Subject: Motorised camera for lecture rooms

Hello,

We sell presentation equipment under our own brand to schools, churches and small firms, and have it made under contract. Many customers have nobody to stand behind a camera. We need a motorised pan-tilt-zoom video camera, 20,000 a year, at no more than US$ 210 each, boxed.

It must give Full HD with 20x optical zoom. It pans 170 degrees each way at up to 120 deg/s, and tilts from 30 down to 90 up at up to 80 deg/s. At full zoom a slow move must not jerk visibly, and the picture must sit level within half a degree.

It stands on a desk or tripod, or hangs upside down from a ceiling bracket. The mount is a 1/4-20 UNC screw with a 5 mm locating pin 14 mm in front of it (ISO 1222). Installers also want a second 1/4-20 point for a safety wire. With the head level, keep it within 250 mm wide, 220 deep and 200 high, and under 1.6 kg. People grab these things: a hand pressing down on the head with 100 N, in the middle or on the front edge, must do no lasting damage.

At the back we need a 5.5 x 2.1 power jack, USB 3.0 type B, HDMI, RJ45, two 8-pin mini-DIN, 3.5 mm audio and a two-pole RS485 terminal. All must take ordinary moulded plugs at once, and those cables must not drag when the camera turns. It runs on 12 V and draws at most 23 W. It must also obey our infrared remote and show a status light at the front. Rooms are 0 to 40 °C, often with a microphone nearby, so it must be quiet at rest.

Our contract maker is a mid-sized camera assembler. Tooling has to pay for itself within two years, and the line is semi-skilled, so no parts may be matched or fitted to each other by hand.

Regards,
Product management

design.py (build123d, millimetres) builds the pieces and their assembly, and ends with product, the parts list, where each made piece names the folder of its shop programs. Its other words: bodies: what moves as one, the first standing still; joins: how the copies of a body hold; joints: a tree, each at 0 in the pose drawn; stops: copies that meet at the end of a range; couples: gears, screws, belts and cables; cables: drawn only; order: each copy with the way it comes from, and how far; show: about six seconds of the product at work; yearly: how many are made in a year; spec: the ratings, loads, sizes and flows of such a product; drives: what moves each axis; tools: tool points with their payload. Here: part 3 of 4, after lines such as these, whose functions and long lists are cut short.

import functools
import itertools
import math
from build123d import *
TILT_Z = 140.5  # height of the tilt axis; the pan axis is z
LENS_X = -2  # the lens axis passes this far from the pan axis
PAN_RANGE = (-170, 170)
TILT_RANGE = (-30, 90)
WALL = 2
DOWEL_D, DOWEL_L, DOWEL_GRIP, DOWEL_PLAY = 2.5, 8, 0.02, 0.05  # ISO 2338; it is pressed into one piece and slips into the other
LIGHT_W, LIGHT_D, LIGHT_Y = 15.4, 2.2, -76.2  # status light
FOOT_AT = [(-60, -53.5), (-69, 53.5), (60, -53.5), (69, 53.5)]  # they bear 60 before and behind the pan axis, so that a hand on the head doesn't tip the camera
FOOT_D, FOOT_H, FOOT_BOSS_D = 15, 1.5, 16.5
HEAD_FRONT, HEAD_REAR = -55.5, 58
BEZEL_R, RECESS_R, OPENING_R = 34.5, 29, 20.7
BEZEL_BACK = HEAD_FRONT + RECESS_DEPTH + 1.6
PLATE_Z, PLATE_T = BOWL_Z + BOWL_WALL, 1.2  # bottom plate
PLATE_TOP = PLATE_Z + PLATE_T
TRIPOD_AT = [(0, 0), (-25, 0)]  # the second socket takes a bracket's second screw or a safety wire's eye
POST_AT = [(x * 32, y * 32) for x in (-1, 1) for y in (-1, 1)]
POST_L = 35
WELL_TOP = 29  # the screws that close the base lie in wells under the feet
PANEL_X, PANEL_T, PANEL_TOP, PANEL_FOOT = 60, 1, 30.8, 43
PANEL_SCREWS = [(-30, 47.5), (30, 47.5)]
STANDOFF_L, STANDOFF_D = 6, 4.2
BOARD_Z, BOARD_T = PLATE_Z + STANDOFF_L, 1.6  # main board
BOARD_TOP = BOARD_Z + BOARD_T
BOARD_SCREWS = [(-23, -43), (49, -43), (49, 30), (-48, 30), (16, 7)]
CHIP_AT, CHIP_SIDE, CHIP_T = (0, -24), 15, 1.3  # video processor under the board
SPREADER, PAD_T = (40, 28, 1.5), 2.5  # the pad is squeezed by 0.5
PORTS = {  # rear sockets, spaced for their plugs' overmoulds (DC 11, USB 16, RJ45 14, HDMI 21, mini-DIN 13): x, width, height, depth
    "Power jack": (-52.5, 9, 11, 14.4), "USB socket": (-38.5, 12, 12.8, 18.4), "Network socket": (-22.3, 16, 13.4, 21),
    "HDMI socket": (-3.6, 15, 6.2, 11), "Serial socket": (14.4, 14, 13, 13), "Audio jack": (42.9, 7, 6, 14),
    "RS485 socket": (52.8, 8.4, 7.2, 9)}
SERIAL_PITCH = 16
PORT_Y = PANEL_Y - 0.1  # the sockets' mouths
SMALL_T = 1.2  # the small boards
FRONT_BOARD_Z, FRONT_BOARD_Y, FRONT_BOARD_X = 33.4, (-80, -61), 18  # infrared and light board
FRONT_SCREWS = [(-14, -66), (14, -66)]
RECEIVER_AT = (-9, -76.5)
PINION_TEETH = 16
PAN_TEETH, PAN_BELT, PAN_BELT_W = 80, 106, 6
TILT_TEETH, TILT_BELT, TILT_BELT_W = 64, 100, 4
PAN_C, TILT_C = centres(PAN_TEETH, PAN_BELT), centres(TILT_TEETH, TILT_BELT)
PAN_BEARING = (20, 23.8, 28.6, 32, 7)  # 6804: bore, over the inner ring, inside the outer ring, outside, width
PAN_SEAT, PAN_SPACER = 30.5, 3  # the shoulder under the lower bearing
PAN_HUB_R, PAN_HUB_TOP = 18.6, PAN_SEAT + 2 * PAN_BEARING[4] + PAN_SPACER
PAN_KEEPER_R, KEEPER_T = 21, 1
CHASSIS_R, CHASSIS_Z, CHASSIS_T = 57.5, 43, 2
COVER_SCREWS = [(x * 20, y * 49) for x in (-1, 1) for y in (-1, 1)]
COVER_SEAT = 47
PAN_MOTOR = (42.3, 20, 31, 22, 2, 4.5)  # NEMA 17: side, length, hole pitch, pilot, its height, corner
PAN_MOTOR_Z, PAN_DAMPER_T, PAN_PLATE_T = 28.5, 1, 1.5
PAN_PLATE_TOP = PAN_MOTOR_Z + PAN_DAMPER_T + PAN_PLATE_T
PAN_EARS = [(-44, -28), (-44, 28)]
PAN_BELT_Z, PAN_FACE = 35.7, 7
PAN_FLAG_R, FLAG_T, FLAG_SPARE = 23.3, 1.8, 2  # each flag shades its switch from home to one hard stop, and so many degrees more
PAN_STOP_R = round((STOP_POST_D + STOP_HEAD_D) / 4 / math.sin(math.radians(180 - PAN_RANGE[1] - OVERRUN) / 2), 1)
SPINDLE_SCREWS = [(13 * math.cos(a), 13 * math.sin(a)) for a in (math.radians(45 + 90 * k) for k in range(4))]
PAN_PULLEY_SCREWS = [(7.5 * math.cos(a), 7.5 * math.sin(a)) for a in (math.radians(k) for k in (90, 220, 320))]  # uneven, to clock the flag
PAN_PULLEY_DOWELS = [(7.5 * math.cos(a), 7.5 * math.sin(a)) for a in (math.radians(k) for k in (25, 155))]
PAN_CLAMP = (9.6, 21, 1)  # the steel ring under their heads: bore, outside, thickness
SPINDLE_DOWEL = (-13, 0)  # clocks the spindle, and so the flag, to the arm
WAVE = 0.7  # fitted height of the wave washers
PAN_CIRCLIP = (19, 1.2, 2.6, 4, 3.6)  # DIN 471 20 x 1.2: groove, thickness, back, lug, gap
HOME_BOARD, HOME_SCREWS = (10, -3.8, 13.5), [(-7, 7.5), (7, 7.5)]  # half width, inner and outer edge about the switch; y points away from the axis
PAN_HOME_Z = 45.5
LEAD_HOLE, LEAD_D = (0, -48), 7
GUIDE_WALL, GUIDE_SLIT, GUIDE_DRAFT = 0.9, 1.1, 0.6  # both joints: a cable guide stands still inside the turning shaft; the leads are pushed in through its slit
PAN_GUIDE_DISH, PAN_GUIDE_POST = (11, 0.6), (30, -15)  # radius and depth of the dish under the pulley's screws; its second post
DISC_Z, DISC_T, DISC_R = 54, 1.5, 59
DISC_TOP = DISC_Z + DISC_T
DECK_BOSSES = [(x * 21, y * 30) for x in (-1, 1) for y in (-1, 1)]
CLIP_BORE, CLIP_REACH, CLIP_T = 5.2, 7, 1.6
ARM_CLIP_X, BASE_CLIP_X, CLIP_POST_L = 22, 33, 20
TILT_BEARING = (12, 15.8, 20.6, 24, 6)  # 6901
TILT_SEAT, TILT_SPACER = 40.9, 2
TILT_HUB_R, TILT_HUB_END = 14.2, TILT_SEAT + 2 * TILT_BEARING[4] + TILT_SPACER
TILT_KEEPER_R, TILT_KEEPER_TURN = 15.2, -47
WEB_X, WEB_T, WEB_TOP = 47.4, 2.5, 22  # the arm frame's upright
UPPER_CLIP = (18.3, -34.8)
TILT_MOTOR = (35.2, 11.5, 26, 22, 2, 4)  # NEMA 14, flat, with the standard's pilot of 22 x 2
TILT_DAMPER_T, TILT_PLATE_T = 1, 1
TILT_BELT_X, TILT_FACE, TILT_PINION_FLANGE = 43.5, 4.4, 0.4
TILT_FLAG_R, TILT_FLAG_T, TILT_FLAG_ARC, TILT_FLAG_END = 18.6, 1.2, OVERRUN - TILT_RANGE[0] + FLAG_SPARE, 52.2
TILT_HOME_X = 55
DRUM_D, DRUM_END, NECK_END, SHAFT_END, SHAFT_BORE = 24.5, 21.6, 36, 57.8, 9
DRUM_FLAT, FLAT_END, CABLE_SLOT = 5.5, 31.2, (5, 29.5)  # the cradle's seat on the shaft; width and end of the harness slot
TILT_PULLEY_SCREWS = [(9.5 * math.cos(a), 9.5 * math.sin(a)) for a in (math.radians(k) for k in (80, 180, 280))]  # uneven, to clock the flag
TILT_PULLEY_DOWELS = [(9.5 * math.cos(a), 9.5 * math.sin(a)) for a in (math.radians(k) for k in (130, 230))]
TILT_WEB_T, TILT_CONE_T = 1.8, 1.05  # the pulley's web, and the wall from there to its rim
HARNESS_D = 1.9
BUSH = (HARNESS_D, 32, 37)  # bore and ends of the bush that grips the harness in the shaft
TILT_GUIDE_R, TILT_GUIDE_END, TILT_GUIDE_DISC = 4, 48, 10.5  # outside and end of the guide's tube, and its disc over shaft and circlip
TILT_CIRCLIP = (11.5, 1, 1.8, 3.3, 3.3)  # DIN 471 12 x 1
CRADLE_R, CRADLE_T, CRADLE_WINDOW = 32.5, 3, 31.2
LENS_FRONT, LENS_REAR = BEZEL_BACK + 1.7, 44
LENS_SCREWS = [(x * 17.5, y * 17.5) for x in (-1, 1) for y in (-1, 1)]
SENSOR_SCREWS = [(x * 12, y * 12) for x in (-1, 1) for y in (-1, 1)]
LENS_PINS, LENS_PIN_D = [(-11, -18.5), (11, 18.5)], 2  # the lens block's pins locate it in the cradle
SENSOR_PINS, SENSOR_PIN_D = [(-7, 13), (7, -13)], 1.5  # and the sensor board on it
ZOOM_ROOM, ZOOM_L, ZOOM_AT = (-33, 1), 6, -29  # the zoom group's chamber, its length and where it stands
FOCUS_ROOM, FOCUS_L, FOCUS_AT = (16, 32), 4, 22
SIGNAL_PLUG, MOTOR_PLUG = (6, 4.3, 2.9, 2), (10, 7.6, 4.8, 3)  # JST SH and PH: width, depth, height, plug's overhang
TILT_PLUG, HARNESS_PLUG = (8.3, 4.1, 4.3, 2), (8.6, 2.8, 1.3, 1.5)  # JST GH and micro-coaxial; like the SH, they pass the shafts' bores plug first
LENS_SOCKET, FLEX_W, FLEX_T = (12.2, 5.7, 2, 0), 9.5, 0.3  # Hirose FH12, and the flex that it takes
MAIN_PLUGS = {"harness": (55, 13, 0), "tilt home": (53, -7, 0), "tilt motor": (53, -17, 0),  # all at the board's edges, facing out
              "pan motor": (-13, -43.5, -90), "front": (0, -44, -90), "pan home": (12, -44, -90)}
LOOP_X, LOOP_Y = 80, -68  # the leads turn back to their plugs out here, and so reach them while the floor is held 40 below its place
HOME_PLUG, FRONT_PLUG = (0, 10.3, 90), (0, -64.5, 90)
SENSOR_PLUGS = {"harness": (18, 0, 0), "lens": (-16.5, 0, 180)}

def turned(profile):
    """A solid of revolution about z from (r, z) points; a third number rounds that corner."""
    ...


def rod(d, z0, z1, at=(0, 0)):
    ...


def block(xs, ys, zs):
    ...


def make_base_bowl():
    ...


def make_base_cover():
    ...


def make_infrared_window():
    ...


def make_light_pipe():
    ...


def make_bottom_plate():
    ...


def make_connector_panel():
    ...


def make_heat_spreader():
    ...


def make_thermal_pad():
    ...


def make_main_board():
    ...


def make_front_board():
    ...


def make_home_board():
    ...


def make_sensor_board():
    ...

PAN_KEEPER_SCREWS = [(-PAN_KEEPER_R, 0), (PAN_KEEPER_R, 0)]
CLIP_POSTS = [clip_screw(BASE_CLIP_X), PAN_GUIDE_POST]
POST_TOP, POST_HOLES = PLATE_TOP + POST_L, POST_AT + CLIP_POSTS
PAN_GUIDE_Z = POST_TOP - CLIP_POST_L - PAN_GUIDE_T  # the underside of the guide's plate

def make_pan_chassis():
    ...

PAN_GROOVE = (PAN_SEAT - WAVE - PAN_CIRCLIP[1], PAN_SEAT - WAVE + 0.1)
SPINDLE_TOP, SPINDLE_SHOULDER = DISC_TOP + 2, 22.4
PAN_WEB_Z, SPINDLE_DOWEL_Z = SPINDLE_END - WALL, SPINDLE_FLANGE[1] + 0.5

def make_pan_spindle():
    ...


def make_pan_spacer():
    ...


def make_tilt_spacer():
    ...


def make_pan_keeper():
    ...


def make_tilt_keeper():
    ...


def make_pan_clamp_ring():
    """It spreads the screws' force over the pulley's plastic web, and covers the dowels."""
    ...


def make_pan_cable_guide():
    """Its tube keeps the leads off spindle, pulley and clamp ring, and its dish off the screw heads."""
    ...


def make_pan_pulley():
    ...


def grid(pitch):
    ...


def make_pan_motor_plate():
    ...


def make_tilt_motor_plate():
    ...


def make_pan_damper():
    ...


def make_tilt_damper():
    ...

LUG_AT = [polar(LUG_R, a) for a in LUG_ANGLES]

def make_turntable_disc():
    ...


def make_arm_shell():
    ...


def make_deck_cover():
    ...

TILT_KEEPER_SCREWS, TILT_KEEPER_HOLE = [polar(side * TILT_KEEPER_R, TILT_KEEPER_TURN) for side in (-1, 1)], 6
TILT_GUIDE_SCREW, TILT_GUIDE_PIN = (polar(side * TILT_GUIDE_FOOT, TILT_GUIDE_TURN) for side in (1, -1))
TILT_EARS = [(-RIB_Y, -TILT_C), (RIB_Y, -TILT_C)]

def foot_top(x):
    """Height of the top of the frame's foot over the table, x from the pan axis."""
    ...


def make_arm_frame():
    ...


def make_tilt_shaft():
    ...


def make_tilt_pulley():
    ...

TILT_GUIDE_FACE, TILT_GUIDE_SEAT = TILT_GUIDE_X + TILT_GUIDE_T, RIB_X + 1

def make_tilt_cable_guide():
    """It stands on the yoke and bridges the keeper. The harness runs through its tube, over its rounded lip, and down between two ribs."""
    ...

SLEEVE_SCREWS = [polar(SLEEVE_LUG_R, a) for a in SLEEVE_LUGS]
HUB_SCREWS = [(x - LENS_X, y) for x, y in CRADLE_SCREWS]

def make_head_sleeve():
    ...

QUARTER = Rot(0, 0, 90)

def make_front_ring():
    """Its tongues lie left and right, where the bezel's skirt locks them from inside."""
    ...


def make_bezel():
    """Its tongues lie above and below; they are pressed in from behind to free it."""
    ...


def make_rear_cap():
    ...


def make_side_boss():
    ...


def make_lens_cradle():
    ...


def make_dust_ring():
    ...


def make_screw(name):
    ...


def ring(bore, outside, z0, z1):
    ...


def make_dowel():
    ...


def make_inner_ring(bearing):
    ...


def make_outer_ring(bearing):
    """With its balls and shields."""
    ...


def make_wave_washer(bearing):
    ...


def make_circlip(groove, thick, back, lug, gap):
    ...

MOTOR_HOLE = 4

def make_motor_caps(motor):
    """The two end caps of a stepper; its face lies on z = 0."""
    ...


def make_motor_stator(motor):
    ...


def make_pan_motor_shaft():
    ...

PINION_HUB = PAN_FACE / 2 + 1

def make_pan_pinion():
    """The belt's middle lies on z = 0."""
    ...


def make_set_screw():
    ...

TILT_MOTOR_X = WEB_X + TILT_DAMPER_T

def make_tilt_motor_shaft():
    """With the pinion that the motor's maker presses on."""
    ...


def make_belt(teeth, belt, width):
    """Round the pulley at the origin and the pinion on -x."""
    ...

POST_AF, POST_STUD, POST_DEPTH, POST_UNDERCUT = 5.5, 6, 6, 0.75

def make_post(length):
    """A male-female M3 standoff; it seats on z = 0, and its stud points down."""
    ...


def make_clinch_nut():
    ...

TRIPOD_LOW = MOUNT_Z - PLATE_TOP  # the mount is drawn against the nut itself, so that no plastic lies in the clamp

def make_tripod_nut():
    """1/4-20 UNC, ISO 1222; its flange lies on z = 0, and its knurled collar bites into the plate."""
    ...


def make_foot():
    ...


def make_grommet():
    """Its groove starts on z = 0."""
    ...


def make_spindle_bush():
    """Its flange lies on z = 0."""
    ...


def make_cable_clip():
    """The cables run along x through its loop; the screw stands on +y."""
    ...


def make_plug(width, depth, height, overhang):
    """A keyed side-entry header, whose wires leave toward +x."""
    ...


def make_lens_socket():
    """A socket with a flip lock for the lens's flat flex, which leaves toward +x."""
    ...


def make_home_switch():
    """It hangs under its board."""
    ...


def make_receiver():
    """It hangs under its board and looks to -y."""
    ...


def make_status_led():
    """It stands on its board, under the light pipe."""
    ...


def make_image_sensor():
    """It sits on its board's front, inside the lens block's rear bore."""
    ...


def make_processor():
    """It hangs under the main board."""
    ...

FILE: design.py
def make_port(name):
    """A rear socket with its standard's mouth, which lies on y = 0."""
    _, w, h, depth = PORTS[name]
    with BuildPart() as port:
        with BuildSketch(Plane.XZ):
            with Locations((0, h / 2)):
                RectangleRounded(w, h, 0.4)
        extrude(amount=depth)
        with BuildSketch(Plane.XZ):
            with Locations((0, h / 2)):
                if name == "Power jack":  # 5.5 x 2.1 barrel
                    Circle(3.15)
                    Circle(1, mode=Mode.SUBTRACT)
                elif name == "USB socket":  # USB 3.0 Standard-B
                    Polygon((-4.25, -5), (4.25, -5), (4.25, 1.3), (2.9, 2.7), (2.9, 5.4), (-2.9, 5.4), (-2.9, 2.7), (-4.25, 1.3), align=None)
                    with Locations((0, -1.2)):
                        Rectangle(5.6, 3.2, mode=Mode.SUBTRACT)
                elif name == "HDMI socket":  # type A, 14 x 4.55
                    Polygon((-5.3, -2.3), (5.3, -2.3), (7, -0.8), (7, 2.25), (-7, 2.25), (-7, -0.8), align=None)
                    Rectangle(10.5, 1.3, mode=Mode.SUBTRACT)
                elif name == "Network socket":  # RJ45
                    with Locations((0, 1.5)):
                        Rectangle(11.9, 6.9)
                    with Locations((0, -2.5)):
                        Rectangle(6.3, 3)
                        Rectangle(4.1, 5.6)
                elif name == "Audio jack":  # 3.5 mm
                    Circle(1.8)
                elif name == "Serial socket":  # mini-DIN, 8 pins
                    Circle(4.9)
                    Circle(4, mode=Mode.SUBTRACT)
                    with Locations((-2.2, 1.9), (0, 1.9), (2.2, 1.9), (-2.5, 0), (-0.6, 0), (2.5, 0), (-1.3, -1.9), (1.3, -1.9)):
                        Circle(0.5)
                else:  # pluggable terminal, 3.5 mm pitch
                    Rectangle(7, 5.2)
                    with GridLocations(3.5, 1, 2, 1):
                        Rectangle(0.8, 0.8, mode=Mode.SUBTRACT)
        extrude(amount=0.7 * depth, mode=Mode.SUBTRACT)
    return port.part


GLASS_R, GLASS_Z = 17, (LENS_FRONT + 6, ZOOM_ROOM[0] - 2)
LENS_HOLE, SENSOR_HOLE = 6.5, 5


def make_lens_barrel():
    """The zoom block's body, with the housings of its zoom, focus and iris motors."""
    baffles = [(OPENING_R - 0.3 - 0.85 * k, LENS_FRONT + 1.4 * (k + part)) for k in range(4) for part in (0, 1)]
    with BuildPart() as barrel:
        add(turned([(0, LENS_FRONT), (23, LENS_FRONT), (23, -26), (20, -23), (20, DRUM_FLAT), (15, DRUM_FLAT), (15, LENS_REAR), (0, LENS_REAR)]))
        with BuildSketch(Plane.XY.offset(DRUM_FLAT)):
            RectangleRounded(42, 42, 3.5)
        extrude(amount=-14)
        with BuildSketch(Plane.XY.offset(LENS_REAR)):
            RectangleRounded(30, 30, 3)
        extrude(amount=-7)
        add([block((-5, 5), (-25, -15), (-24, -9)), block((-5, 5), (10, 19.5), (12, 30)), block((-19.5, -10), (-6, 6), (6, 16))])
        add(turned([(0, LENS_FRONT), *baffles, (GLASS_R - 0.6, GLASS_Z[0] - 0.4), (GLASS_R, GLASS_Z[0] - 0.1), (GLASS_R, GLASS_Z[1]), (14, GLASS_Z[1]), (14, ZOOM_ROOM[0]), (16, ZOOM_ROOM[0]), (16, ZOOM_ROOM[1]), (5, ZOOM_ROOM[1]),
                    (5, FOCUS_ROOM[0]), (10, FOCUS_ROOM[0]), (10, FOCUS_ROOM[1]), (6, FOCUS_ROOM[1]), (6, LENS_REAR - 4), (10.5, LENS_REAR - 4), (10.5, LENS_REAR), (0, LENS_REAR)]), mode=Mode.SUBTRACT)
        add([rod(2, DRUM_FLAT - LENS_HOLE, DRUM_FLAT, at) for at in LENS_SCREWS] + [rod(2, LENS_REAR - SENSOR_HOLE, LENS_REAR, at) for at in SENSOR_SCREWS], mode=Mode.SUBTRACT)
        for d, face, spots in ((LENS_PIN_D, DRUM_FLAT, LENS_PINS), (SENSOR_PIN_D, LENS_REAR, SENSOR_PINS)):
            add([Pos(*at, face) * turned([(0, 0), (d / 2, 0), (d / 2, d - 0.3), (d / 2 - 0.3, d), (0, d)]) for at in spots])
    return barrel.part


def make_front_element():
    with BuildPart() as glass:
        with BuildSketch(Plane.XZ):
            with BuildLine():
                Polyline((GLASS_R, GLASS_Z[0]), (GLASS_R, GLASS_Z[1]), (0, GLASS_Z[1]), (0, GLASS_Z[0] - 3))
                TangentArc((0, GLASS_Z[0] - 3), (GLASS_R, GLASS_Z[0]), tangent=(1, 0))
            make_face()
        revolve(axis=Axis.Z)
    return glass.part


def make_lens_group(r, length):
    """A moving group in its carrier."""
    with BuildPart() as group:
        with BuildSketch(Plane.XZ):
            with BuildLine():
                Polyline((0.62 * r, 1.5), (0.66 * r, 0), (r, 0), (r, length), (0, length), (0, 0.3))
                TangentArc((0, 0.3), (0.62 * r, 1.5), tangent=(1, 0))
            make_face()
        revolve(axis=Axis.Z)
    return group.part


# ================================================================ places
HERE = Location()
TILT = Plane((0, 0, TILT_Z), x_dir=(0, 1, 0), z_dir=(1, 0, 0)).location
HEAD = Plane((LENS_X, 0, TILT_Z), x_dir=(1, 0, 0), z_dir=(0, 1, 0)).location
FLIP = Rot(180, 0, 0)
AT_PAN_MOTOR = Pos(-PAN_C, 0, PAN_MOTOR_Z)
AT_TILT_MOTOR = TILT * Pos(0, -TILT_C, TILT_MOTOR_X) * FLIP
AT_HOME = [Pos(0, -PAN_FLAG_R, PAN_HOME_Z) * Rot(0, 0, 180), TILT * Pos(0, -TILT_FLAG_R, TILT_HOME_X) * Rot(0, 0, 180)]
AT_SENSOR = HEAD * Pos(0, 0, LENS_REAR)
AT_PAN_BEARINGS = [Pos(0, 0, PAN_SEAT + k * (PAN_BEARING[4] + PAN_SPACER)) for k in (0, 1)]
AT_TILT_BEARINGS = [TILT * Pos(0, 0, TILT_SEAT + k * (TILT_BEARING[4] + TILT_SPACER)) for k in (0, 1)]
AT_DOWELS = [Pos(*SPINDLE_DOWEL, SPINDLE_DOWEL_Z), *(Pos(*at, PAN_WEB_Z + 0.1) for at in PAN_PULLEY_DOWELS),
             *(TILT * Pos(*at, NECK_END + TILT_WEB_T - 0.1) * FLIP for at in TILT_PULLEY_DOWELS)]
AT_CLIPS = [Pos(BASE_CLIP_X, 0, PAN_GUIDE_Z) * Rot(0, 180, 0), Pos(ARM_CLIP_X, 0, foot_top(ARM_CLIP_X) + 0.02), TILT * Pos(*UPPER_CLIP, WEB_X + WEB_T) * QUARTER]


def plugged(on, thickness, spot):
    x, y, facing = spot
    return on * Pos(x, y, thickness) * Rot(0, 0, facing)


ON_MAIN = {name: plugged(Pos(0, 0, BOARD_Z), BOARD_T, spot) for name, spot in MAIN_PLUGS.items()}
ON_SENSOR = {name: plugged(AT_SENSOR, BOARD_T, spot) for name, spot in SENSOR_PLUGS.items()}
ON_HOME = [plugged(at, SMALL_T, HOME_PLUG) for at in AT_HOME]
ON_FRONT = plugged(Pos(0, 0, FRONT_BOARD_Z), SMALL_T, FRONT_PLUG)

# Every machine screw is bought with a patch of thread locker, which its standard's name leaves out
SCREWS = {  # each kind of screw: its standard and its places
    "Pan keeper screw": ("ISO7380 M3x5", [Pos(*at, PAN_HUB_TOP + KEEPER_T) for at in PAN_KEEPER_SCREWS]),
    "Pan pulley screw": ("ISO7380 M2.5x8", [Pos(*at, PAN_WEB_Z - PAN_CLAMP[2]) * FLIP for at in PAN_PULLEY_SCREWS]),
    "Pan motor screw": ("ISO7380 M3x6", [Pos(x - PAN_C, y, PAN_PLATE_TOP) for x, y in grid(PAN_MOTOR[2])]),
    "Pan tension screw": ("ISO7380 M3x8", [Pos(*at, PAN_PLATE_TOP - PAN_PLATE_T) * FLIP for at in PAN_EARS]),
    "Cover screw": ("ISO7380 M3x6", [Pos(*at, COVER_SEAT + WALL) for at in COVER_SCREWS]),
    "Post screw": ("ISO7380 M3x6", [Pos(*at, PLATE_Z) * FLIP for at in POST_AT]),
    "Panel screw": ("ISO7380 M3x4", [Pos(*at, PLATE_Z) * FLIP for at in PANEL_SCREWS]),
    "Board screw": ("ISO7045 M3x6", [Pos(*at, BOARD_TOP) for at in BOARD_SCREWS]),
    "Base clip screw": ("ISO7380 M3x8", [AT_CLIPS[0] * Pos(0, CLIP_REACH, CLIP_T)]),
    "Pan guide screw": ("ISO7380 M3x6", [Pos(*PAN_GUIDE_POST, PAN_GUIDE_Z) * FLIP]),
    "Arm clip screw": ("ISO7380 M3x5", [at * Pos(0, CLIP_REACH, CLIP_T) for at in AT_CLIPS[1:]]),
    "Stop screw": ("ISO4762 M3x4", [Pos(0, -PAN_STOP_R, DISC_Z) * FLIP]),
    "Home screw": ("ISO7045 M2x5", [on * Pos(*at, SMALL_T) for on in AT_HOME for at in HOME_SCREWS]),
    "Front board screw": ("TAPPING 2.2x6.5", [Pos(*at, FRONT_BOARD_Z) * FLIP for at in FRONT_SCREWS]),
    "Bowl screw": ("TAPPING 2.9x9.5", [Pos(*at, WELL_TOP - WALL) * FLIP for at in FOOT_AT]),
    "Spindle screw": ("ISO7380 M3x8", [Pos(x, y, foot_top(x) + 0.01) for x, y in SPINDLE_SCREWS]),
    "Shell screw": ("TAPPING 2.9x9.5", [Pos(*at, DISC_Z) * FLIP for at in LUG_AT]),
    "Deck screw": ("TAPPING 2.9x9.5", [Pos(*at, DISC_Z) * FLIP for at in DECK_BOSSES]),
    "Tilt keeper screw": ("ISO7380 M2.5x5", [TILT * Pos(*at, TILT_HUB_END + KEEPER_T) for at in TILT_KEEPER_SCREWS]),
    "Tilt guide screw": ("ISO7380 M2.5x5", [TILT * Pos(*TILT_GUIDE_SCREW, TILT_GUIDE_SEAT)]),
    "Tilt pulley screw": ("ISO7380 M2.5x6", [TILT * Pos(*at, NECK_END + TILT_WEB_T) for at in TILT_PULLEY_SCREWS]),
    "Tilt motor screw": ("ISO7380 M3x5", [AT_TILT_MOTOR * Pos(*at, TILT_DAMPER_T + TILT_PLATE_T) for at in grid(TILT_MOTOR[2])]),
    "Tilt tension screw": ("ISO7380 M3x6", [TILT * Pos(*at, WEB_X - TILT_PLATE_T) * FLIP for at in TILT_EARS]),
    "Cradle screw": ("ISO7380 M3x8", [HEAD * Pos(*at, DRUM_FLAT + CRADLE_T) for at in HUB_SCREWS]),
    "Sleeve screw": ("TAPPING 2.9x9.5", [HEAD * Pos(*at, DRUM_FLAT + CRADLE_T) for at in SLEEVE_SCREWS]),
    "Lens screw": ("ISO7045 M2x8", [HEAD * Pos(*at, DRUM_FLAT + CRADLE_T) for at in LENS_SCREWS]),
    "Sensor screw": ("ISO7045 M2x6", [AT_SENSOR * Pos(*at, BOARD_T) for at in SENSOR_SCREWS]),
}


def screws(name):
    standard, places = SCREWS[name]
    return [place * make_screw(standard) for place in places]


def placed(piece, places):
    return [place * piece for place in places]


def port(name, shift=0):
    return Pos(PORTS[name][0] + shift, PORT_Y, BOARD_TOP) * make_port(name)


if __name__ == "__main__":
    assembly = Compound(children=[
        HERE * make_base_bowl(),  # Base bowl-1
        HERE * make_base_cover(),  # Base cover-1
        HERE * make_infrared_window(),  # Infrared window-1
        HERE * make_light_pipe(),  # Light pipe-1
        *placed(make_foot(), [Pos(*at, FOOT_H) for at in FOOT_AT]),  # Foot
        Pos(0, 0, PLATE_Z) * make_bottom_plate(),  # Bottom plate-1
        *placed(make_tripod_nut(), [Pos(*at, PLATE_TOP) for at in TRIPOD_AT]),  # Tripod nut
        *placed(ring(3, STANDOFF_D, 0, STANDOFF_L), [Pos(*at, PLATE_Z) for at in BOARD_SCREWS]),  # Standoff
        HERE * make_connector_panel(),  # Connector panel-1
        *placed(make_clinch_nut(), [*(Pos(*at, PLATE_TOP + PANEL_T) for at in PANEL_SCREWS), Pos(0, -PAN_STOP_R, DISC_TOP)]),  # Clinch nut
        Pos(*CHIP_AT, PLATE_TOP) * make_heat_spreader(),  # Heat spreader-1
        Pos(*CHIP_AT, PLATE_TOP + SPREADER[2]) * make_thermal_pad(),  # Thermal pad-1
        Pos(0, 0, BOARD_Z) * make_main_board(),  # Main board-1
        Pos(*CHIP_AT, BOARD_Z) * make_processor(),  # Video processor-1
        port("Power jack"),  # Power jack-1
        port("USB socket"),  # USB socket-1
        port("HDMI socket"),  # HDMI socket-1
        port("Network socket"),  # Network socket-1
        port("Audio jack"),  # Audio jack-1
        *[port("Serial socket", k * SERIAL_PITCH) for k in (0, 1)],  # Serial socket
        port("RS485 socket"),  # RS485 socket-1
        *placed(make_plug(*SIGNAL_PLUG), [ON_MAIN["pan home"], ON_MAIN["tilt home"], ON_MAIN["front"], ON_FRONT, *ON_HOME]),  # Signal plug
        ON_MAIN["pan motor"] * make_plug(*MOTOR_PLUG),  # Motor plug-1
        ON_MAIN["tilt motor"] * make_plug(*TILT_PLUG),  # Tilt motor plug-1
        *placed(make_plug(*HARNESS_PLUG), [ON_MAIN["harness"], ON_SENSOR["harness"]]),  # Harness plug
        ON_SENSOR["lens"] * make_lens_socket(),  # Lens socket-1
        *placed(make_cable_clip(), AT_CLIPS),  # Cable clip
        Pos(0, 0, FRONT_BOARD_Z) * make_front_board(),  # Front board-1
        Pos(*RECEIVER_AT, FRONT_BOARD_Z) * make_receiver(),  # Infrared receiver-1
        Pos(0, LIGHT_Y, FRONT_BOARD_Z + SMALL_T) * make_status_led(),  # Status LED-1
        *placed(make_home_board(), AT_HOME),  # Home board
        *placed(make_home_switch(), AT_HOME),  # Home switch
        *placed(make_post(POST_L), [Pos(*at, POST_TOP) * FLIP for at in POST_AT]),  # Post
        *placed(make_post(CLIP_POST_L), [Pos(*at, POST_TOP) * FLIP for at in CLIP_POSTS]),  # Clip post
        HERE * make_pan_cable_guide(),  # Pan cable guide-1
        HERE * make_pan_chassis(),  # Pan chassis-1
        Pos(*LEAD_HOLE, CHASSIS_Z) * make_grommet(),  # Grommet-1
        *placed(make_outer_ring(PAN_BEARING), AT_PAN_BEARINGS),  # Pan bearing outer ring
        *placed(make_inner_ring(PAN_BEARING), AT_PAN_BEARINGS),  # Pan bearing inner ring
        Pos(0, 0, PAN_SEAT + PAN_BEARING[4]) * make_pan_spacer(),  # Pan spacer-1
        Pos(0, 0, PAN_HUB_TOP) * make_pan_keeper(),  # Pan keeper-1
        HERE * make_pan_spindle(),  # Pan spindle-1
        Pos(0, 0, SPINDLE_TOP) * make_spindle_bush(),  # Spindle bush-1
        Pos(0, 0, PAN_SEAT - WAVE) * make_wave_washer(PAN_BEARING),  # Pan wave washer-1
        Pos(0, 0, PAN_GROOVE[0]) * make_circlip(*PAN_CIRCLIP),  # Pan circlip-1
        HERE * make_pan_pulley(),  # Pan pulley-1
        Pos(0, 0, PAN_WEB_Z - PAN_CLAMP[2]) * make_pan_clamp_ring(),  # Pan clamp ring-1
        *placed(make_dowel(), AT_DOWELS),  # Dowel
        Pos(0, 0, PAN_BELT_Z) * make_belt(PAN_TEETH, PAN_BELT, PAN_BELT_W),  # Pan belt-1
        AT_PAN_MOTOR * make_motor_caps(PAN_MOTOR),  # Pan motor caps-1
        AT_PAN_MOTOR * make_motor_stator(PAN_MOTOR),  # Pan motor stator-1
        AT_PAN_MOTOR * make_pan_motor_shaft(),  # Pan motor shaft-1
        Pos(-PAN_C, 0, PAN_BELT_Z) * make_pan_pinion(),  # Pan pinion-1
        Pos(-PAN_C, 6, PAN_BELT_Z + PINION_HUB + 3) * Rot(-90, 0, 0) * make_set_screw(),  # Pinion set screw-1
        AT_PAN_MOTOR * make_pan_damper(),  # Pan damper-1
        AT_PAN_MOTOR * Pos(0, 0, PAN_DAMPER_T) * make_pan_motor_plate(),  # Pan motor plate-1
        Pos(0, 0, DISC_Z) * make_turntable_disc(),  # Turntable disc-1
        HERE * make_arm_shell(),  # Arm shell-1
        HERE * make_deck_cover(),  # Deck cover-1
        TILT * make_arm_frame(),  # Arm frame-1
        *placed(make_outer_ring(TILT_BEARING), AT_TILT_BEARINGS),  # Tilt bearing outer ring
        *placed(make_inner_ring(TILT_BEARING), AT_TILT_BEARINGS),  # Tilt bearing inner ring
        TILT * Pos(0, 0, TILT_SEAT + TILT_BEARING[4]) * make_tilt_spacer(),  # Tilt spacer-1
        TILT * Pos(0, 0, TILT_HUB_END) * Rot(0, 0, TILT_KEEPER_TURN) * make_tilt_keeper(),  # Tilt keeper-1
        TILT * make_tilt_shaft(),  # Tilt shaft-1
        TILT * ring(BUSH[0], SHAFT_BORE + 0.3, *BUSH[1:]),  # Cable bush-1
        TILT * Pos(0, 0, TILT_HUB_END) * make_wave_washer(TILT_BEARING),  # Tilt wave washer-1
        TILT * Pos(0, 0, TILT_HUB_END + WAVE) * make_circlip(*TILT_CIRCLIP),  # Tilt circlip-1
        TILT * make_tilt_pulley(),  # Tilt pulley-1
        TILT * make_tilt_cable_guide(),  # Tilt cable guide-1
        TILT * Pos(0, 0, TILT_BELT_X) * Rot(0, 0, 90) * make_belt(TILT_TEETH, TILT_BELT, TILT_BELT_W),  # Tilt belt-1
        AT_TILT_MOTOR * make_motor_caps(TILT_MOTOR),  # Tilt motor caps-1
        AT_TILT_MOTOR * make_motor_stator(TILT_MOTOR),  # Tilt motor stator-1
        AT_TILT_MOTOR * make_tilt_motor_shaft(),  # Tilt motor shaft-1
        AT_TILT_MOTOR * make_tilt_damper(),  # Tilt damper-1
        AT_TILT_MOTOR * Pos(0, 0, TILT_DAMPER_T) * Rot(0, 0, 90) * make_tilt_motor_plate(),  # Tilt motor plate-1
        TILT * make_side_boss(),  # Side boss-1
        HEAD * make_head_sleeve(),  # Head sleeve-1
        HEAD * make_front_ring(),  # Front ring-1
        HEAD * make_bezel(),  # Bezel-1
        HEAD * make_rear_cap(),  # Rear cap-1
        HEAD * Pos(0, 0, BEZEL_BACK) * make_dust_ring(),  # Dust ring-1
        HEAD * Pos(0, 0, DRUM_FLAT) * make_lens_cradle(),  # Lens cradle-1
        HEAD * make_lens_barrel(),  # Lens barrel-1
        HEAD * make_front_element(),  # Lens front element-1
        HEAD * Pos(0, 0, ZOOM_AT) * make_lens_group(15.95, ZOOM_L),  # Lens zoom group-1
        HEAD * Pos(0, 0, FOCUS_AT) * make_lens_group(9.95, FOCUS_L),  # Lens focus group-1
        AT_SENSOR * make_sensor_board(),  # Sensor board-1
        AT_SENSOR * make_image_sensor(),  # Image sensor-1
        *screws("Pan keeper screw"),  # Pan keeper screw
        *screws("Pan pulley screw"),  # Pan pulley screw
        *screws("Pan motor screw"),  # Pan motor screw
        *screws("Pan tension screw"),  # Pan tension screw
        *screws("Cover screw"),  # Cover screw
        *screws("Post screw"),  # Post screw
        *screws("Panel screw"),  # Panel screw
        *screws("Board screw"),  # Board screw
        *screws("Base clip screw"),  # Base clip screw
        *screws("Pan guide screw"),  # Pan guide screw
        *screws("Arm clip screw"),  # Arm clip screw
        *screws("Stop screw"),  # Stop screw
        *screws("Home screw"),  # Home screw
        *screws("Front board screw"),  # Front board screw
        *screws("Bowl screw"),  # Bowl screw
        *screws("Spindle screw"),  # Spindle screw
        *screws("Shell screw"),  # Shell screw
        *screws("Deck screw"),  # Deck screw
        *screws("Tilt keeper screw"),  # Tilt keeper screw
        *screws("Tilt guide screw"),  # Tilt guide screw
        *screws("Tilt pulley screw"),  # Tilt pulley screw
        *screws("Tilt motor screw"),  # Tilt motor screw
        *screws("Tilt tension screw"),  # Tilt tension screw
        *screws("Cradle screw"),  # Cradle screw
        *screws("Sleeve screw"),  # Sleeve screw
        *screws("Lens screw"),  # Lens screw
        *screws("Sensor screw"),  # Sensor screw
    ])


# ================================================================ product
def made(name, material, finish):
    return {name: {"folder": name.lower().replace(" ", "_"), "material": material, "finish": finish}}


def bought(name, what, material, finish, grams, **more):
    return {name: {"bought": what, "material": material, "finish": finish, "grams": grams, **more}}


def tapped(d, pitch, spots, z0, z1, male=False):
    return [{"male": male, "d": d, "pitch": pitch, "from": [*at, z0], "to": [*at, z1]} for at in spots]


def post(name, length, grams):
    return bought(name, f"male-female hexagon standoff M3 x {length} + 6, 5.5 across flats, brass", "brass", "brass", grams,
                  threads=tapped(3, 0.5, [(0, 0)], -POST_UNDERCUT, -POST_STUD, True) + tapped(3, 0.5, [(0, 0)], length, length - POST_DEPTH))


def each(name, *numbers):
    """The copies of a piece with these numbers; all copies of a screw, or the only one of another piece."""
    return [f"{name}-{k}" for k in numbers or range(1, len(SCREWS[name][1]) + 1 if name in SCREWS else 2)]


def every(*names):
    return [copy for name in names for copy in each(name)]


def put(copies, way=None, travel=30, **more):
    return {"put": each(copies) if isinstance(copies, str) else copies, **({"from": way, "travel": travel} if way else {}), **more}


def mouth(body, place, plug, way, side=0):
    """Where a cable leaves (way 1) or enters (way -1) its plug."""
    at = (place * Pos(plug[1] / 2 + plug[3], side, plug[2] / 2)).position
    return [body, list(at), list(Plane(place).x_dir * way)]


def head_lead():
    """The harness's way from the sensor board along the lens block and out through the tilt shaft, where it twists between the bush and the guide."""
    x, bend = TILT_GUIDE_FACE + HARNESS_D / 2, 3 * HARNESS_D
    rise = TILT_GUIDE_R - GUIDE_WALL - HARNESS_D / 2 - 0.1
    return [mouth("head", ON_SENSOR["harness"], HARNESS_PLUG, 1), ["head", [25.2, 39.8, TILT_Z], FRONT], ["head", [25.2, 12, TILT_Z], FRONT], ["head", [25.2, 6.7, TILT_Z], FRONT],
            ["head", [BUSH[1] - 0.1, 0, TILT_Z], RIGHT], ["head", [BUSH[2] + 1, 0, TILT_Z], RIGHT], ["arm", [x - bend, 0, TILT_Z + rise], RIGHT], ["arm", [x, 0, TILT_Z + rise - bend], DOWN],
            ["arm", [x, 0, TILT_Z - TILT_GUIDE_DISC], DOWN]]


def down_the_arm(x, y):
    """A lead's way through the upper clip and past the tilt motor."""
    return [["arm", [x, y, z], DOWN] for z in (TILT_Z + UPPER_CLIP[1] + 3.2, MOTOR_Z - 11)]


def front_loop(x, z, plug, kind, side=0):
    """A lead's slack before the main board's front edge, from x and z on its way forward."""
    end = mouth("base", ON_MAIN[plug], kind, -1, side)
    start = Vector(x, LOOP_Y, z)
    span = Vector(end[1][0], LOOP_Y, end[1][2]) - start
    return [["base", list(start), FRONT], ["base", list(start + span / 2 - (0, span.length / 2, 0)), list(span.normalized())], ["base", list(start + span), REAR], end]

def trunk(side, up, end):
    """A lead's way in the bundle: through the clip on the arm's foot, down the pan spindle, where it twists between the bush and the guide, through the clip under the guide, and in a loop to its plug."""
    low, high = ((clip * Pos(0, 0, (CLIP_BORE + CLIP_T) / 2)).position.Z for clip in AT_CLIPS[:2])
    x, start = -1 - up, Vector(LOOP_X, side, low - up)
    span = Vector(LOOP_X, *end[1][1:]) - start
    return [["arm", [ARM_CLIP_X + 4, side, high + up], LEFT], ["arm", [6.5, side, high + up], LEFT], ["arm", [x, side, high - 7.5], DOWN], ["arm", [x, side, PAN_HUB_TOP], DOWN],
            ["base", [x, side, low + 7.5], DOWN], ["base", [6.5, side, low - up], RIGHT], ["base", list(start), RIGHT],
            ["base", list(start + span / 2 + (span.length / 2, 0, 0)), list(span.normalized())], ["base", list(start + span), LEFT], end]


UP, DOWN, LEFT, RIGHT, FRONT, REAR = [0, 0, 1], [0, 0, -1], [-1, 0, 0], [1, 0, 0], [0, -1, 0], [0, 1, 0]
WHITE, GREY = "#ececf0 plastic", "#1c1c1e plastic"
PAN_STEPPER = "flat hybrid stepper motor, 42 mm frame, 20 long, 1.8 deg, 0.14 N m, 1 A, D shaft 5"
TILT_STEPPER = "flat NEMA 14 stepper motor, 35 x 11.5, pilot 22 x 2, 1.8 deg, 0.06 N m, 0.5 A, with GT2 pinion of 16 teeth"
LENS = "20x zoom lens block 4.9-98 mm F1.5-3.0, with stepper motors for zoom, focus and iris, lead screws and two locating pins at each flange"
MOTOR_Z = TILT_Z - TILT_C
ZOOM_RANGE = [ZOOM_ROOM[0] - ZOOM_AT, ZOOM_ROOM[1] - ZOOM_L - ZOOM_AT]
FOCUS_RANGE = [FOCUS_ROOM[0] - FOCUS_AT, FOCUS_ROOM[1] - FOCUS_L - FOCUS_AT]
PAN_MOTOR_PARTS = every("Pan motor caps", "Pan motor stator", "Pan motor shaft")
TILT_MOTOR_PARTS = every("Tilt motor caps", "Tilt motor stator", "Tilt motor shaft")
LENS_PARTS = every("Lens barrel", "Lens front element", "Lens zoom group", "Lens focus group")
ON_BOARDS = {
    "Main board-1": every("Power jack", "USB socket", "HDMI socket", "Network socket", "Audio jack", "RS485 socket", "Harness plug", "Motor plug", "Tilt motor plug") + each("Serial socket", 1, 2) + each("Signal plug", 1, 2, 3),
    "Front board-1": ["Signal plug-4", "Status LED-1"], "Home board-1": ["Signal plug-5"], "Home board-2": ["Signal plug-6"], "Sensor board-1": ["Harness plug-2", "Lens socket-1"]}
UNDER_BOARDS = {"Main board-1": "Video processor-1", "Front board-1": "Infrared receiver-1", "Home board-1": "Home switch-1", "Home board-2": "Home switch-2", "Sensor board-1": "Image sensor-1"}


def populated(name, bare, top, under):
    """The group of a board with its sockets and sensors."""
    return {"group": name, "steps": [put([bare]), put(ON_BOARDS[bare], top), *([put([UNDER_BOARDS[bare]], under)] if under else [])]}


def bearing(joint, k):
    return each(f"{joint} bearing outer ring", k) + each(f"{joint} bearing inner ring", k)


product = {
    "name": "PTZ video camera",
    "yearly": 20000,
    "pieces": {
        **made("Base bowl", "ABS", WHITE), **made("Base cover", "ABS", WHITE), **made("Arm shell", "ABS", WHITE), **made("Deck cover", "ABS", WHITE),
        **made("Head sleeve", "ABS", WHITE), **made("Front ring", "ABS", WHITE), **made("Bezel", "ABS", WHITE), **made("Rear cap", "ABS", WHITE), **made("Side boss", "ABS", WHITE),
        **made("Infrared window", "PC", GREY), **made("Light pipe", "acrylic", "#35b8f5 plastic"),
        **made("Pan pulley", "acetal (POM)", "black plastic"), **made("Tilt pulley", "zinc", "zinc"),
        **made("Pan cable guide", "acetal (POM)", "white plastic"), **made("Tilt cable guide", "acetal (POM)", "white plastic"),
        **made("Pan chassis", "aluminium A380", "aluminium"), **made("Arm frame", "aluminium A380", "aluminium"),
        **made("Pan spindle", "aluminium 6061-T6", "aluminium"), **made("Tilt shaft", "aluminium 6061-T6", "black anodised aluminium"),
        **made("Pan spacer", "aluminium 6061-T6", "aluminium"), **made("Tilt spacer", "aluminium 6061-T6", "aluminium"),
        **made("Bottom plate", "galvanised steel DX51D", "zinc steel"), **made("Connector panel", "steel DC01", "black paint"),
        **made("Pan motor plate", "galvanised steel DX51D", "zinc steel"), **made("Tilt motor plate", "galvanised steel DX51D", "zinc steel"),
        **made("Pan keeper", "galvanised steel DX51D", "zinc steel"), **made("Tilt keeper", "galvanised steel DX51D", "zinc steel"),
        **made("Pan clamp ring", "galvanised steel DX51D", "zinc steel"),
        **made("Lens cradle", "structural steel S355", "zinc steel"), **made("Turntable disc", "aluminium 5052-H32", "aluminium"),
        **made("Heat spreader", "aluminium 1050-H14", "aluminium"), **made("Thermal pad", "silicone", "grey rubber"),
        **made("Pan damper", "rubber NBR", "black rubber"), **made("Tilt damper", "rubber NBR", "black rubber"), **made("Dust ring", "foam", "black rubber"),
        **made("Main board", "FR4", "green plastic"), **made("Front board", "FR4", "green plastic"), **made("Home board", "FR4", "green plastic"), **made("Sensor board", "FR4", "black plastic"),
        **{name: {"bought": standard} for name, (standard, _) in SCREWS.items()},
        **{f"{joint} bearing {part} ring": {"bought": f"BEARING {size}"} for joint, size in (("Pan", 6804), ("Tilt", 6901)) for part in ("outer", "inner")},
        "Standoff": {"bought": f"STANDOFF M3x{STANDOFF_L}"}, "Clinch nut": {"bought": "CLINCH M3"}, "Pinion set screw": {"bought": "ISO4026 M3x4"}, "Dowel": {"bought": f"ISO2338 {DOWEL_D}x{DOWEL_L}"},
        **bought("Foot", "self-adhesive rubber foot 15 x 1.5", "rubber", "black rubber", 0.3),
        **bought("Tripod nut", "blind self-clinching tripod nut 1/4-20 UNC", "stainless steel 303", "steel", 5, threads=tapped(6.35, 1.27, [(0, 0)], TRIPOD_LOW, 3.2)),
        **post("Post", POST_L, 7.7), **post("Clip post", CLIP_POST_L, 4.45), **bought("Cable bush", "split rubber cable bush for a 9 mm bore, 1.9 inside, 5 long", "rubber", "black rubber", 0.4),
        **bought("Spindle bush", "flanged plain bush 8 x 10 x 10, flange 15, plastic", "filled pa6 with solid lubricant", "dark grey plastic", 0.55),
        **bought("Pan wave washer", "wave spring washer 20.2 x 24.6 x 0.3, free height 1.6, 33 N at 0.7", "spring steel", "blackened steel", 0.4, flexible=True),
        **bought("Tilt wave washer", "wave spring washer 12.2 x 16.6 x 0.25, free height 1.3, 35 N at 0.7", "spring steel", "blackened steel", 0.2, flexible=True),
        **bought("Pan circlip", "shaft circlip DIN 471 20 x 1.2, groove 19 x 1.3", "spring steel", "blackened spring steel", 1.3),
        **bought("Tilt circlip", "shaft circlip DIN 471 12 x 1, groove 11.5 x 1.1", "spring steel", "blackened spring steel", 0.5),
        **bought("Pan belt", "timing belt round-tooth 2 mm, 6 wide, endless, 212 long, 106 teeth", "rubber", "black rubber", 1.6, flexible=True),
        **bought("Tilt belt", "timing belt round-tooth 2 mm, 4 wide, endless, 200 long, 100 teeth", "rubber", "black rubber", 1, flexible=True),
        **bought("Pan motor caps", PAN_STEPPER, "die-cast aluminium", "aluminium", 34.4, threads=tapped(3, 0.5, grid(PAN_MOTOR[2]), 0, -MOTOR_HOLE)),
        **bought("Pan motor stator", PAN_STEPPER, "laminated steel", "black paint", 91.7), **bought("Pan motor shaft", PAN_STEPPER, "stainless steel 303", "ground steel", 3.8),
        **bought("Pan pinion", "GT2 motor pinion of 16 teeth with one set screw, for a 6 mm belt and a 5 mm shaft", "aluminium 6061", "aluminium", 3.3,
                 threads=[{"male": False, "d": 3, "pitch": 0.5, "from": [0, 2.5, PINION_HUB + 3], "to": [0, 6.5, PINION_HUB + 3]}]),
        **bought("Tilt motor caps", TILT_STEPPER, "die-cast aluminium", "aluminium", 20, threads=tapped(3, 0.5, grid(TILT_MOTOR[2]), 0, -MOTOR_HOLE)),
        **bought("Tilt motor stator", TILT_STEPPER, "laminated steel", "black paint", 34), **bought("Tilt motor shaft", TILT_STEPPER, "stainless steel 303", "ground steel", 4),
        **bought("Lens barrel", LENS, "glass-filled PC", "#0e0e10 plastic", 135, threads=tapped(2, 0.4, LENS_SCREWS, DRUM_FLAT, DRUM_FLAT - LENS_HOLE) + tapped(2, 0.4, SENSOR_SCREWS, LENS_REAR, LENS_REAR - SENSOR_HOLE)),
        **bought("Lens front element", LENS, "glass", "#1e1216 glass", 30), **bought("Lens zoom group", LENS, "glass", "#26141a plastic", 12), **bought("Lens focus group", LENS, "glass", "#26141a plastic", 3),
        **bought("Video processor", "camera video processor chip (image processor, encoder, HDMI, USB 3.0), BGA-324, 0.8 V core, 2 W", "epoxy", "black plastic", 0.7),
        **bought("Power jack", "DC power jack 5.5 x 2.1 for boards, 24 V 3 A", "PBT", "black plastic", 2), **bought("USB socket", "USB 3.0 Standard-B socket for boards", "steel", "nickel steel", 4),
        **bought("HDMI socket", "HDMI type A socket for boards", "steel", "nickel steel", 2), **bought("Network socket", "RJ45 socket with gigabit transformers, for boards", "steel", "nickel steel", 6),
        **bought("Audio jack", "3.5 mm stereo jack socket for boards", "PBT", "black plastic", 1), **bought("Serial socket", "mini-DIN socket, 8 pins, for boards", "PBT", "black plastic", 4),
        **bought("RS485 socket", "pluggable terminal header, 2 poles, 3.5 mm", "PA66", "green plastic", 1),
        **bought("Signal plug", "JST SH connector, 4 poles, side-entry header with keyed plug, 1 A", "PA66", "#e8e0cc plastic", 0.2),
        **bought("Harness plug", "micro-coaxial connector, 20 poles, 0.3 mm pitch, shielded receptacle with keyed plug for AWG 42 coax, 0.2 A a pole", "phosphor bronze", "nickel steel", 0.1),
        **bought("Lens socket", "FPC socket with flip lock, 18 poles, 0.5 mm pitch, for a 0.3 mm flex, 0.5 A", "LCP", "#e8e0cc plastic", 0.3),
        **bought("Tilt motor plug", "JST GH connector, 4 poles, side-entry header with latching plug, 1 A", "PA66", "white plastic", 0.3),
        **bought("Motor plug", "JST PH connector, 4 poles, side-entry header with keyed plug, 2 A", "PA66", "white plastic", 0.6),
        **bought("Home switch", "slotted optical switch, 3 mm slot", "PC", "black plastic", 0.2), **bought("Infrared receiver", "infrared receiver 38 kHz, 3.3 V", "epoxy", "black plastic", 0.3),
        **bought("Status LED", "blue low-current LED for boards, 3.5 x 2.8 x 1.9", "epoxy", "white plastic", 0.03),
        **bought("Image sensor", "Full HD image sensor, 1920 x 1080 pixels of 2.9 um, image 5.6 mm wide", "glass", "#1e1216 glass", 0.4),
        **bought("Cable clip", "nylon P-clip 5 mm, 6 wide, M3", "PA66", "white plastic", 0.3), **bought("Grommet", "rubber grommet for a 7 mm hole in 2 mm, bore 4.8", "rubber", "black rubber", 0.2),
    },
    "bodies": {
        "base": ["Base bowl-1"],
        "arm": every("Pan spindle", "Spindle bush", "Pan wave washer", "Pan circlip", "Pan pulley", "Pan clamp ring", "Pan pulley screw", "Turntable disc", "Arm shell", "Deck cover", "Arm frame", "Spindle screw", "Shell screw", "Deck screw",
                     "Tilt spacer", "Tilt keeper", "Tilt keeper screw", "Tilt cable guide", "Tilt guide screw", "Tilt belt", "Tilt motor caps", "Tilt motor stator", "Tilt damper", "Tilt motor plate", "Tilt motor screw", "Tilt tension screw", "Arm clip screw", "Stop screw")
        + each("Pan bearing inner ring", 1, 2) + each("Tilt bearing outer ring", 1, 2) + each("Home screw", 3, 4) + each("Dowel", 1, 2, 3) + ["Home board-2", "Home switch-2", "Signal plug-6", "Cable clip-2", "Cable clip-3", "Clinch nut-3"],
        "head": every("Tilt shaft", "Cable bush", "Tilt wave washer", "Tilt circlip", "Tilt pulley", "Tilt pulley screw", "Side boss", "Head sleeve", "Front ring", "Bezel", "Rear cap", "Dust ring", "Lens cradle", "Lens barrel",
                      "Lens front element", "Sensor board", "Image sensor", "Cradle screw", "Sleeve screw", "Lens screw", "Sensor screw") + each("Tilt bearing inner ring", 1, 2) + each("Dowel", 4, 5) + ON_BOARDS["Sensor board-1"],
        "pan rotor": every("Pan motor shaft", "Pan pinion", "Pinion set screw"),
        "tilt rotor": ["Tilt motor shaft-1"], "zoom group": ["Lens zoom group-1"], "focus group": ["Lens focus group-1"],
    },
    "joins": [
        ["Infrared window-1", "Base bowl-1", "glue"], ["Light pipe-1", "Base cover-1", "glue"], ["Heat spreader-1", "Bottom plate-1", "glue"], ["Dust ring-1", "Bezel-1", "glue"],
        ["Thermal pad-1", "Heat spreader-1", "glue"],  # its self-adhesive face
        *[[foot, "Base bowl-1", "glue"] for foot in each("Foot", 1, 2, 3, 4)],
        # Standoffs and nuts are self-clinching: pressing them in makes the sheet flow into their undercut
        *[[insert, "Bottom plate-1", "press"] for insert in each("Standoff", 1, 2, 3, 4, 5) + each("Tripod nut", 1, 2)],
        *[[nut, "Connector panel-1", "press"] for nut in each("Clinch nut", 1, 2)], ["Clinch nut-3", "Turntable disc-1", "press"], ["Cable bush-1", "Tilt shaft-1", "press"],
        ["Spindle bush-1", "Pan spindle-1", "press"],
        *[[f"{joint} bearing outer ring-{k}", seat, "press"] for joint, seat in (("Pan", "Pan chassis-1"), ("Tilt", "Arm frame-1")) for k in (1, 2)],
        *[[dowel, "Pan spindle-1", "press"] for dowel in each("Dowel", 1, 2, 3)], *[[dowel, "Tilt shaft-1", "press"] for dowel in each("Dowel", 4, 5)],
        ["Grommet-1", "Pan chassis-1", "snap"], ["Pan circlip-1", "Pan spindle-1", "snap"], ["Tilt circlip-1", "Tilt shaft-1", "snap"],
        ["Front ring-1", "Head sleeve-1", "snap"], ["Bezel-1", "Front ring-1", "snap"], ["Rear cap-1", "Head sleeve-1", "snap"],
        *[[part, bare, "solder"] for bare, parts in ON_BOARDS.items() for part in parts], *[[part, bare, "solder"] for bare, part in UNDER_BOARDS.items()],
    ],
    "joints": [
        {"name": "pan", "type": "hinge", "on": "base", "moves": "arm", "at": [0, 0, PAN_HUB_TOP], "axis": UP, "range": list(PAN_RANGE)},
        {"name": "tilt", "type": "hinge", "on": "arm", "moves": "head", "at": [TILT_SEAT, 0, TILT_Z], "axis": LEFT, "range": list(TILT_RANGE)},
        {"name": "zoom", "type": "slide", "on": "head", "moves": "zoom group", "at": [LENS_X, ZOOM_AT, TILT_Z], "axis": REAR, "range": ZOOM_RANGE},
        {"name": "focus", "type": "slide", "on": "head", "moves": "focus group", "at": [LENS_X, FOCUS_AT, TILT_Z], "axis": REAR, "range": FOCUS_RANGE},
        {"name": "pan rotor", "type": "hinge", "on": "base", "moves": "pan rotor", "at": [-PAN_C, 0, PAN_MOTOR_Z], "axis": UP},
        {"name": "tilt rotor", "type": "hinge", "on": "arm", "moves": "tilt rotor", "at": [TILT_MOTOR_X, 0, MOTOR_Z], "axis": LEFT},
    ],
    # Pan and tilt end at the controller's limits. Their hard stops lie OVERRUN beyond: the stop screw on the chassis's post, and the tilt pulley's dogs on the hub's.
    "stops": [{"joint": joint, "at": at, "between": [f"Lens {joint} group-1", "Lens barrel-1"]} for joint, ends in (("zoom", ZOOM_RANGE), ("focus", FOCUS_RANGE)) for at in ends],
    "couples": [
        {"follows": "pan rotor", "drive": "pan", "ratio": PAN_TEETH / PINION_TEETH, "between": ["Pan pinion-1", "Pan pulley-1"], "belt": "Pan belt-1"},
        {"follows": "tilt rotor", "drive": "tilt", "ratio": TILT_TEETH / PINION_TEETH, "between": ["Tilt motor shaft-1", "Tilt pulley-1"], "belt": "Tilt belt-1"},
    ],
    # Peak is each stepper's holding torque times its belt's ratio, and rated half of that. At rest the drivers fall back to 40 % of the current, which keeps the pose
    # (0.1 N m against the head's 0.02) and leaves 0.7 W in the tilt motor; there are no brakes.
    # The forces of zoom and focus are estimates for the bought lens block
    "drives": [
        {"joint": "pan", "by": ["Pan motor caps-1", "Pan motor shaft-1"], "rated": 0.35, "peak": 0.7, "speed": 120},
        {"joint": "tilt", "by": ["Tilt motor caps-1", "Tilt motor shaft-1"], "rated": 0.12, "peak": 0.24, "speed": 80},
        {"joint": "zoom", "by": ["Lens barrel-1", "Lens zoom group-1"], "rated": 0.6, "peak": 1.2, "speed": 10},
        {"joint": "focus", "by": ["Lens barrel-1", "Lens focus group-1"], "rated": 0.3, "peak": 0.6, "speed": 10},
    ],
    "tools": [{"on": "Lens barrel-1", "at": [LENS_X, HEAD_FRONT, TILT_Z], "payload_kg": 0}],  # the lens block is the only load
    # Rails on the main board:
    #   12 V from a 3 A adapter at the power jack, through a 4 A fuse, a two-way suppressor and a 5 A diode: both stepper drivers and four step-down converters.
    #   They take 23 W, 1.9 A, with all motors running, and about 12 W at rest. Power over Ethernet is left out
    #   5 V, 0.8 A: the head, through four poles of the harness, and HDMI's 5 V pin, through a 0.5 A limiter.
    #   3.3 V, 0.7 A: ports, the Ethernet transceiver, which makes its own 1.05 V, motion controller, home switches, receiver and status light, and a regulator for the 1.8 V of the processor's sensor port.
    #   1.5 V, 0.4 A: the memory. 0.8 V, 2.5 A, from a 6 A module: the video processor's core.
    #   A sequencer brings up core, memory and ports in this order, and two supervisors hold the processor in reset until core and ports stand.
    # Rails on the sensor board, from 5 V by regulators: 2.9 and 1.8 V for the image sensor, 3.3 V for the lens controller.
    # Pan motor (1 A) and tilt motor (0.5 A): a TMC2209 each, 256 microsteps, through their four-core leads and a PH and a GH plug.
    # Home switches, infrared receiver and status light: the motion controller, through four cores each and SH plugs.
    # Image sensor: the video processor, through the harness. Zoom, focus and iris steppers: a DRV8847 each on the sensor board, through the lens flex.
    # The board's five screws bond the bottom plate, and with it panel, tripod nuts, posts and chassis, to ground.
    # A wrap of cloth tape builds each bundle up to its clip's bore, so that the clip grips
    # There is no stop button: low torque, the drivers' current limits and the fuse protect it.
    "cables": [
        {"d": HARNESS_D, "finish": "black rubber", "through": [  # twenty micro-coaxial cores: video, control, and 5 V with its return
            *head_lead(), ["arm", [58.6, 10.5, TILT_Z - 20.5], [-0.3, 1, -0.6]], *down_the_arm(54.4, 18.9), ["arm", [46, 14.5, 61.2], [-1, -0.6, 0]],
            *trunk(1.2, 0, mouth("base", ON_MAIN["harness"], HARNESS_PLUG, -1))]},
        {"d": 1.6, "finish": "red plastic", "through": [  # tilt motor
            ["arm", [58, -7, MOTOR_Z - TILT_MOTOR[0] / 2], DOWN], ["arm", [52.9, -7, 59.8], LEFT], *trunk(-1.1, 0.9, mouth("base", ON_MAIN["tilt motor"], TILT_PLUG, -1))]},
        {"d": 1.2, "finish": "yellow plastic", "through": [  # tilt home switch
            mouth("arm", ON_HOME[1], SIGNAL_PLUG, 1), ["arm", [57.9, -5, MOTOR_Z + 20], FRONT], ["arm", [55.5, -14, MOTOR_Z + 20], [-0.3, -1, 0]], ["arm", [54.5, -19.3, MOTOR_Z + 14], DOWN],
            ["arm", [54.5, -19.3, MOTOR_Z - 12], DOWN], ["arm", [46, -15, 61.8], [-1, 0.6, 0]], *trunk(-1.1, -0.9, mouth("base", ON_MAIN["tilt home"], SIGNAL_PLUG, -1))]},
        {"d": 1.8, "finish": "red plastic", "through": [  # pan motor
            ["base", [-PAN_C, -PAN_MOTOR[0] / 2, 12], FRONT], ["base", [-42, -48, 15], [0.6, -1, 0]], *front_loop(-29, 20, "pan motor", MOTOR_PLUG)]},
        {"d": 1.2, "finish": "yellow plastic", "through": [  # pan home switch
            mouth("base", ON_HOME[0], SIGNAL_PLUG, 1), ["base", [0, -43, 48.1], FRONT], ["base", [*LEAD_HOLE, CHASSIS_Z], DOWN], ["base", [*LEAD_HOLE, CHASSIS_Z - 2], DOWN], ["base", [14, -50, 31], RIGHT],
            *front_loop(27, 22, "pan home", SIGNAL_PLUG)]},
        *[{"d": 0.8, "finish": f"{colour} plastic", "through": [  # infrared receiver and status light: 3.3 V, the two signals and ground, pin to pin with half a twist
            mouth("base", ON_FRONT, SIGNAL_PLUG, 1, x), ["base", [-x, -55, 31], DOWN], ["base", [-x, -59, 27], FRONT], ["base", [0, -63.5, 27 + x], [x / 2, -1, 0]], *front_loop(x, 27, "front", SIGNAL_PLUG, x)]}
          for x, colour in ((-1.5, "red"), (-0.5, "yellow"), (0.5, "blue"), (1.5, "black"))],
        {"d": FLEX_T, "finish": "orange plastic", "through": [  # lens flex
            mouth("head", ON_SENSOR["lens"], LENS_SOCKET, 1), ["head", [-25, 44, TILT_Z], FRONT], ["head", [-24.5, 16.5, TILT_Z], FRONT], ["head", [LENS_X - 19.5, 13, TILT_Z], RIGHT]]},
    ],
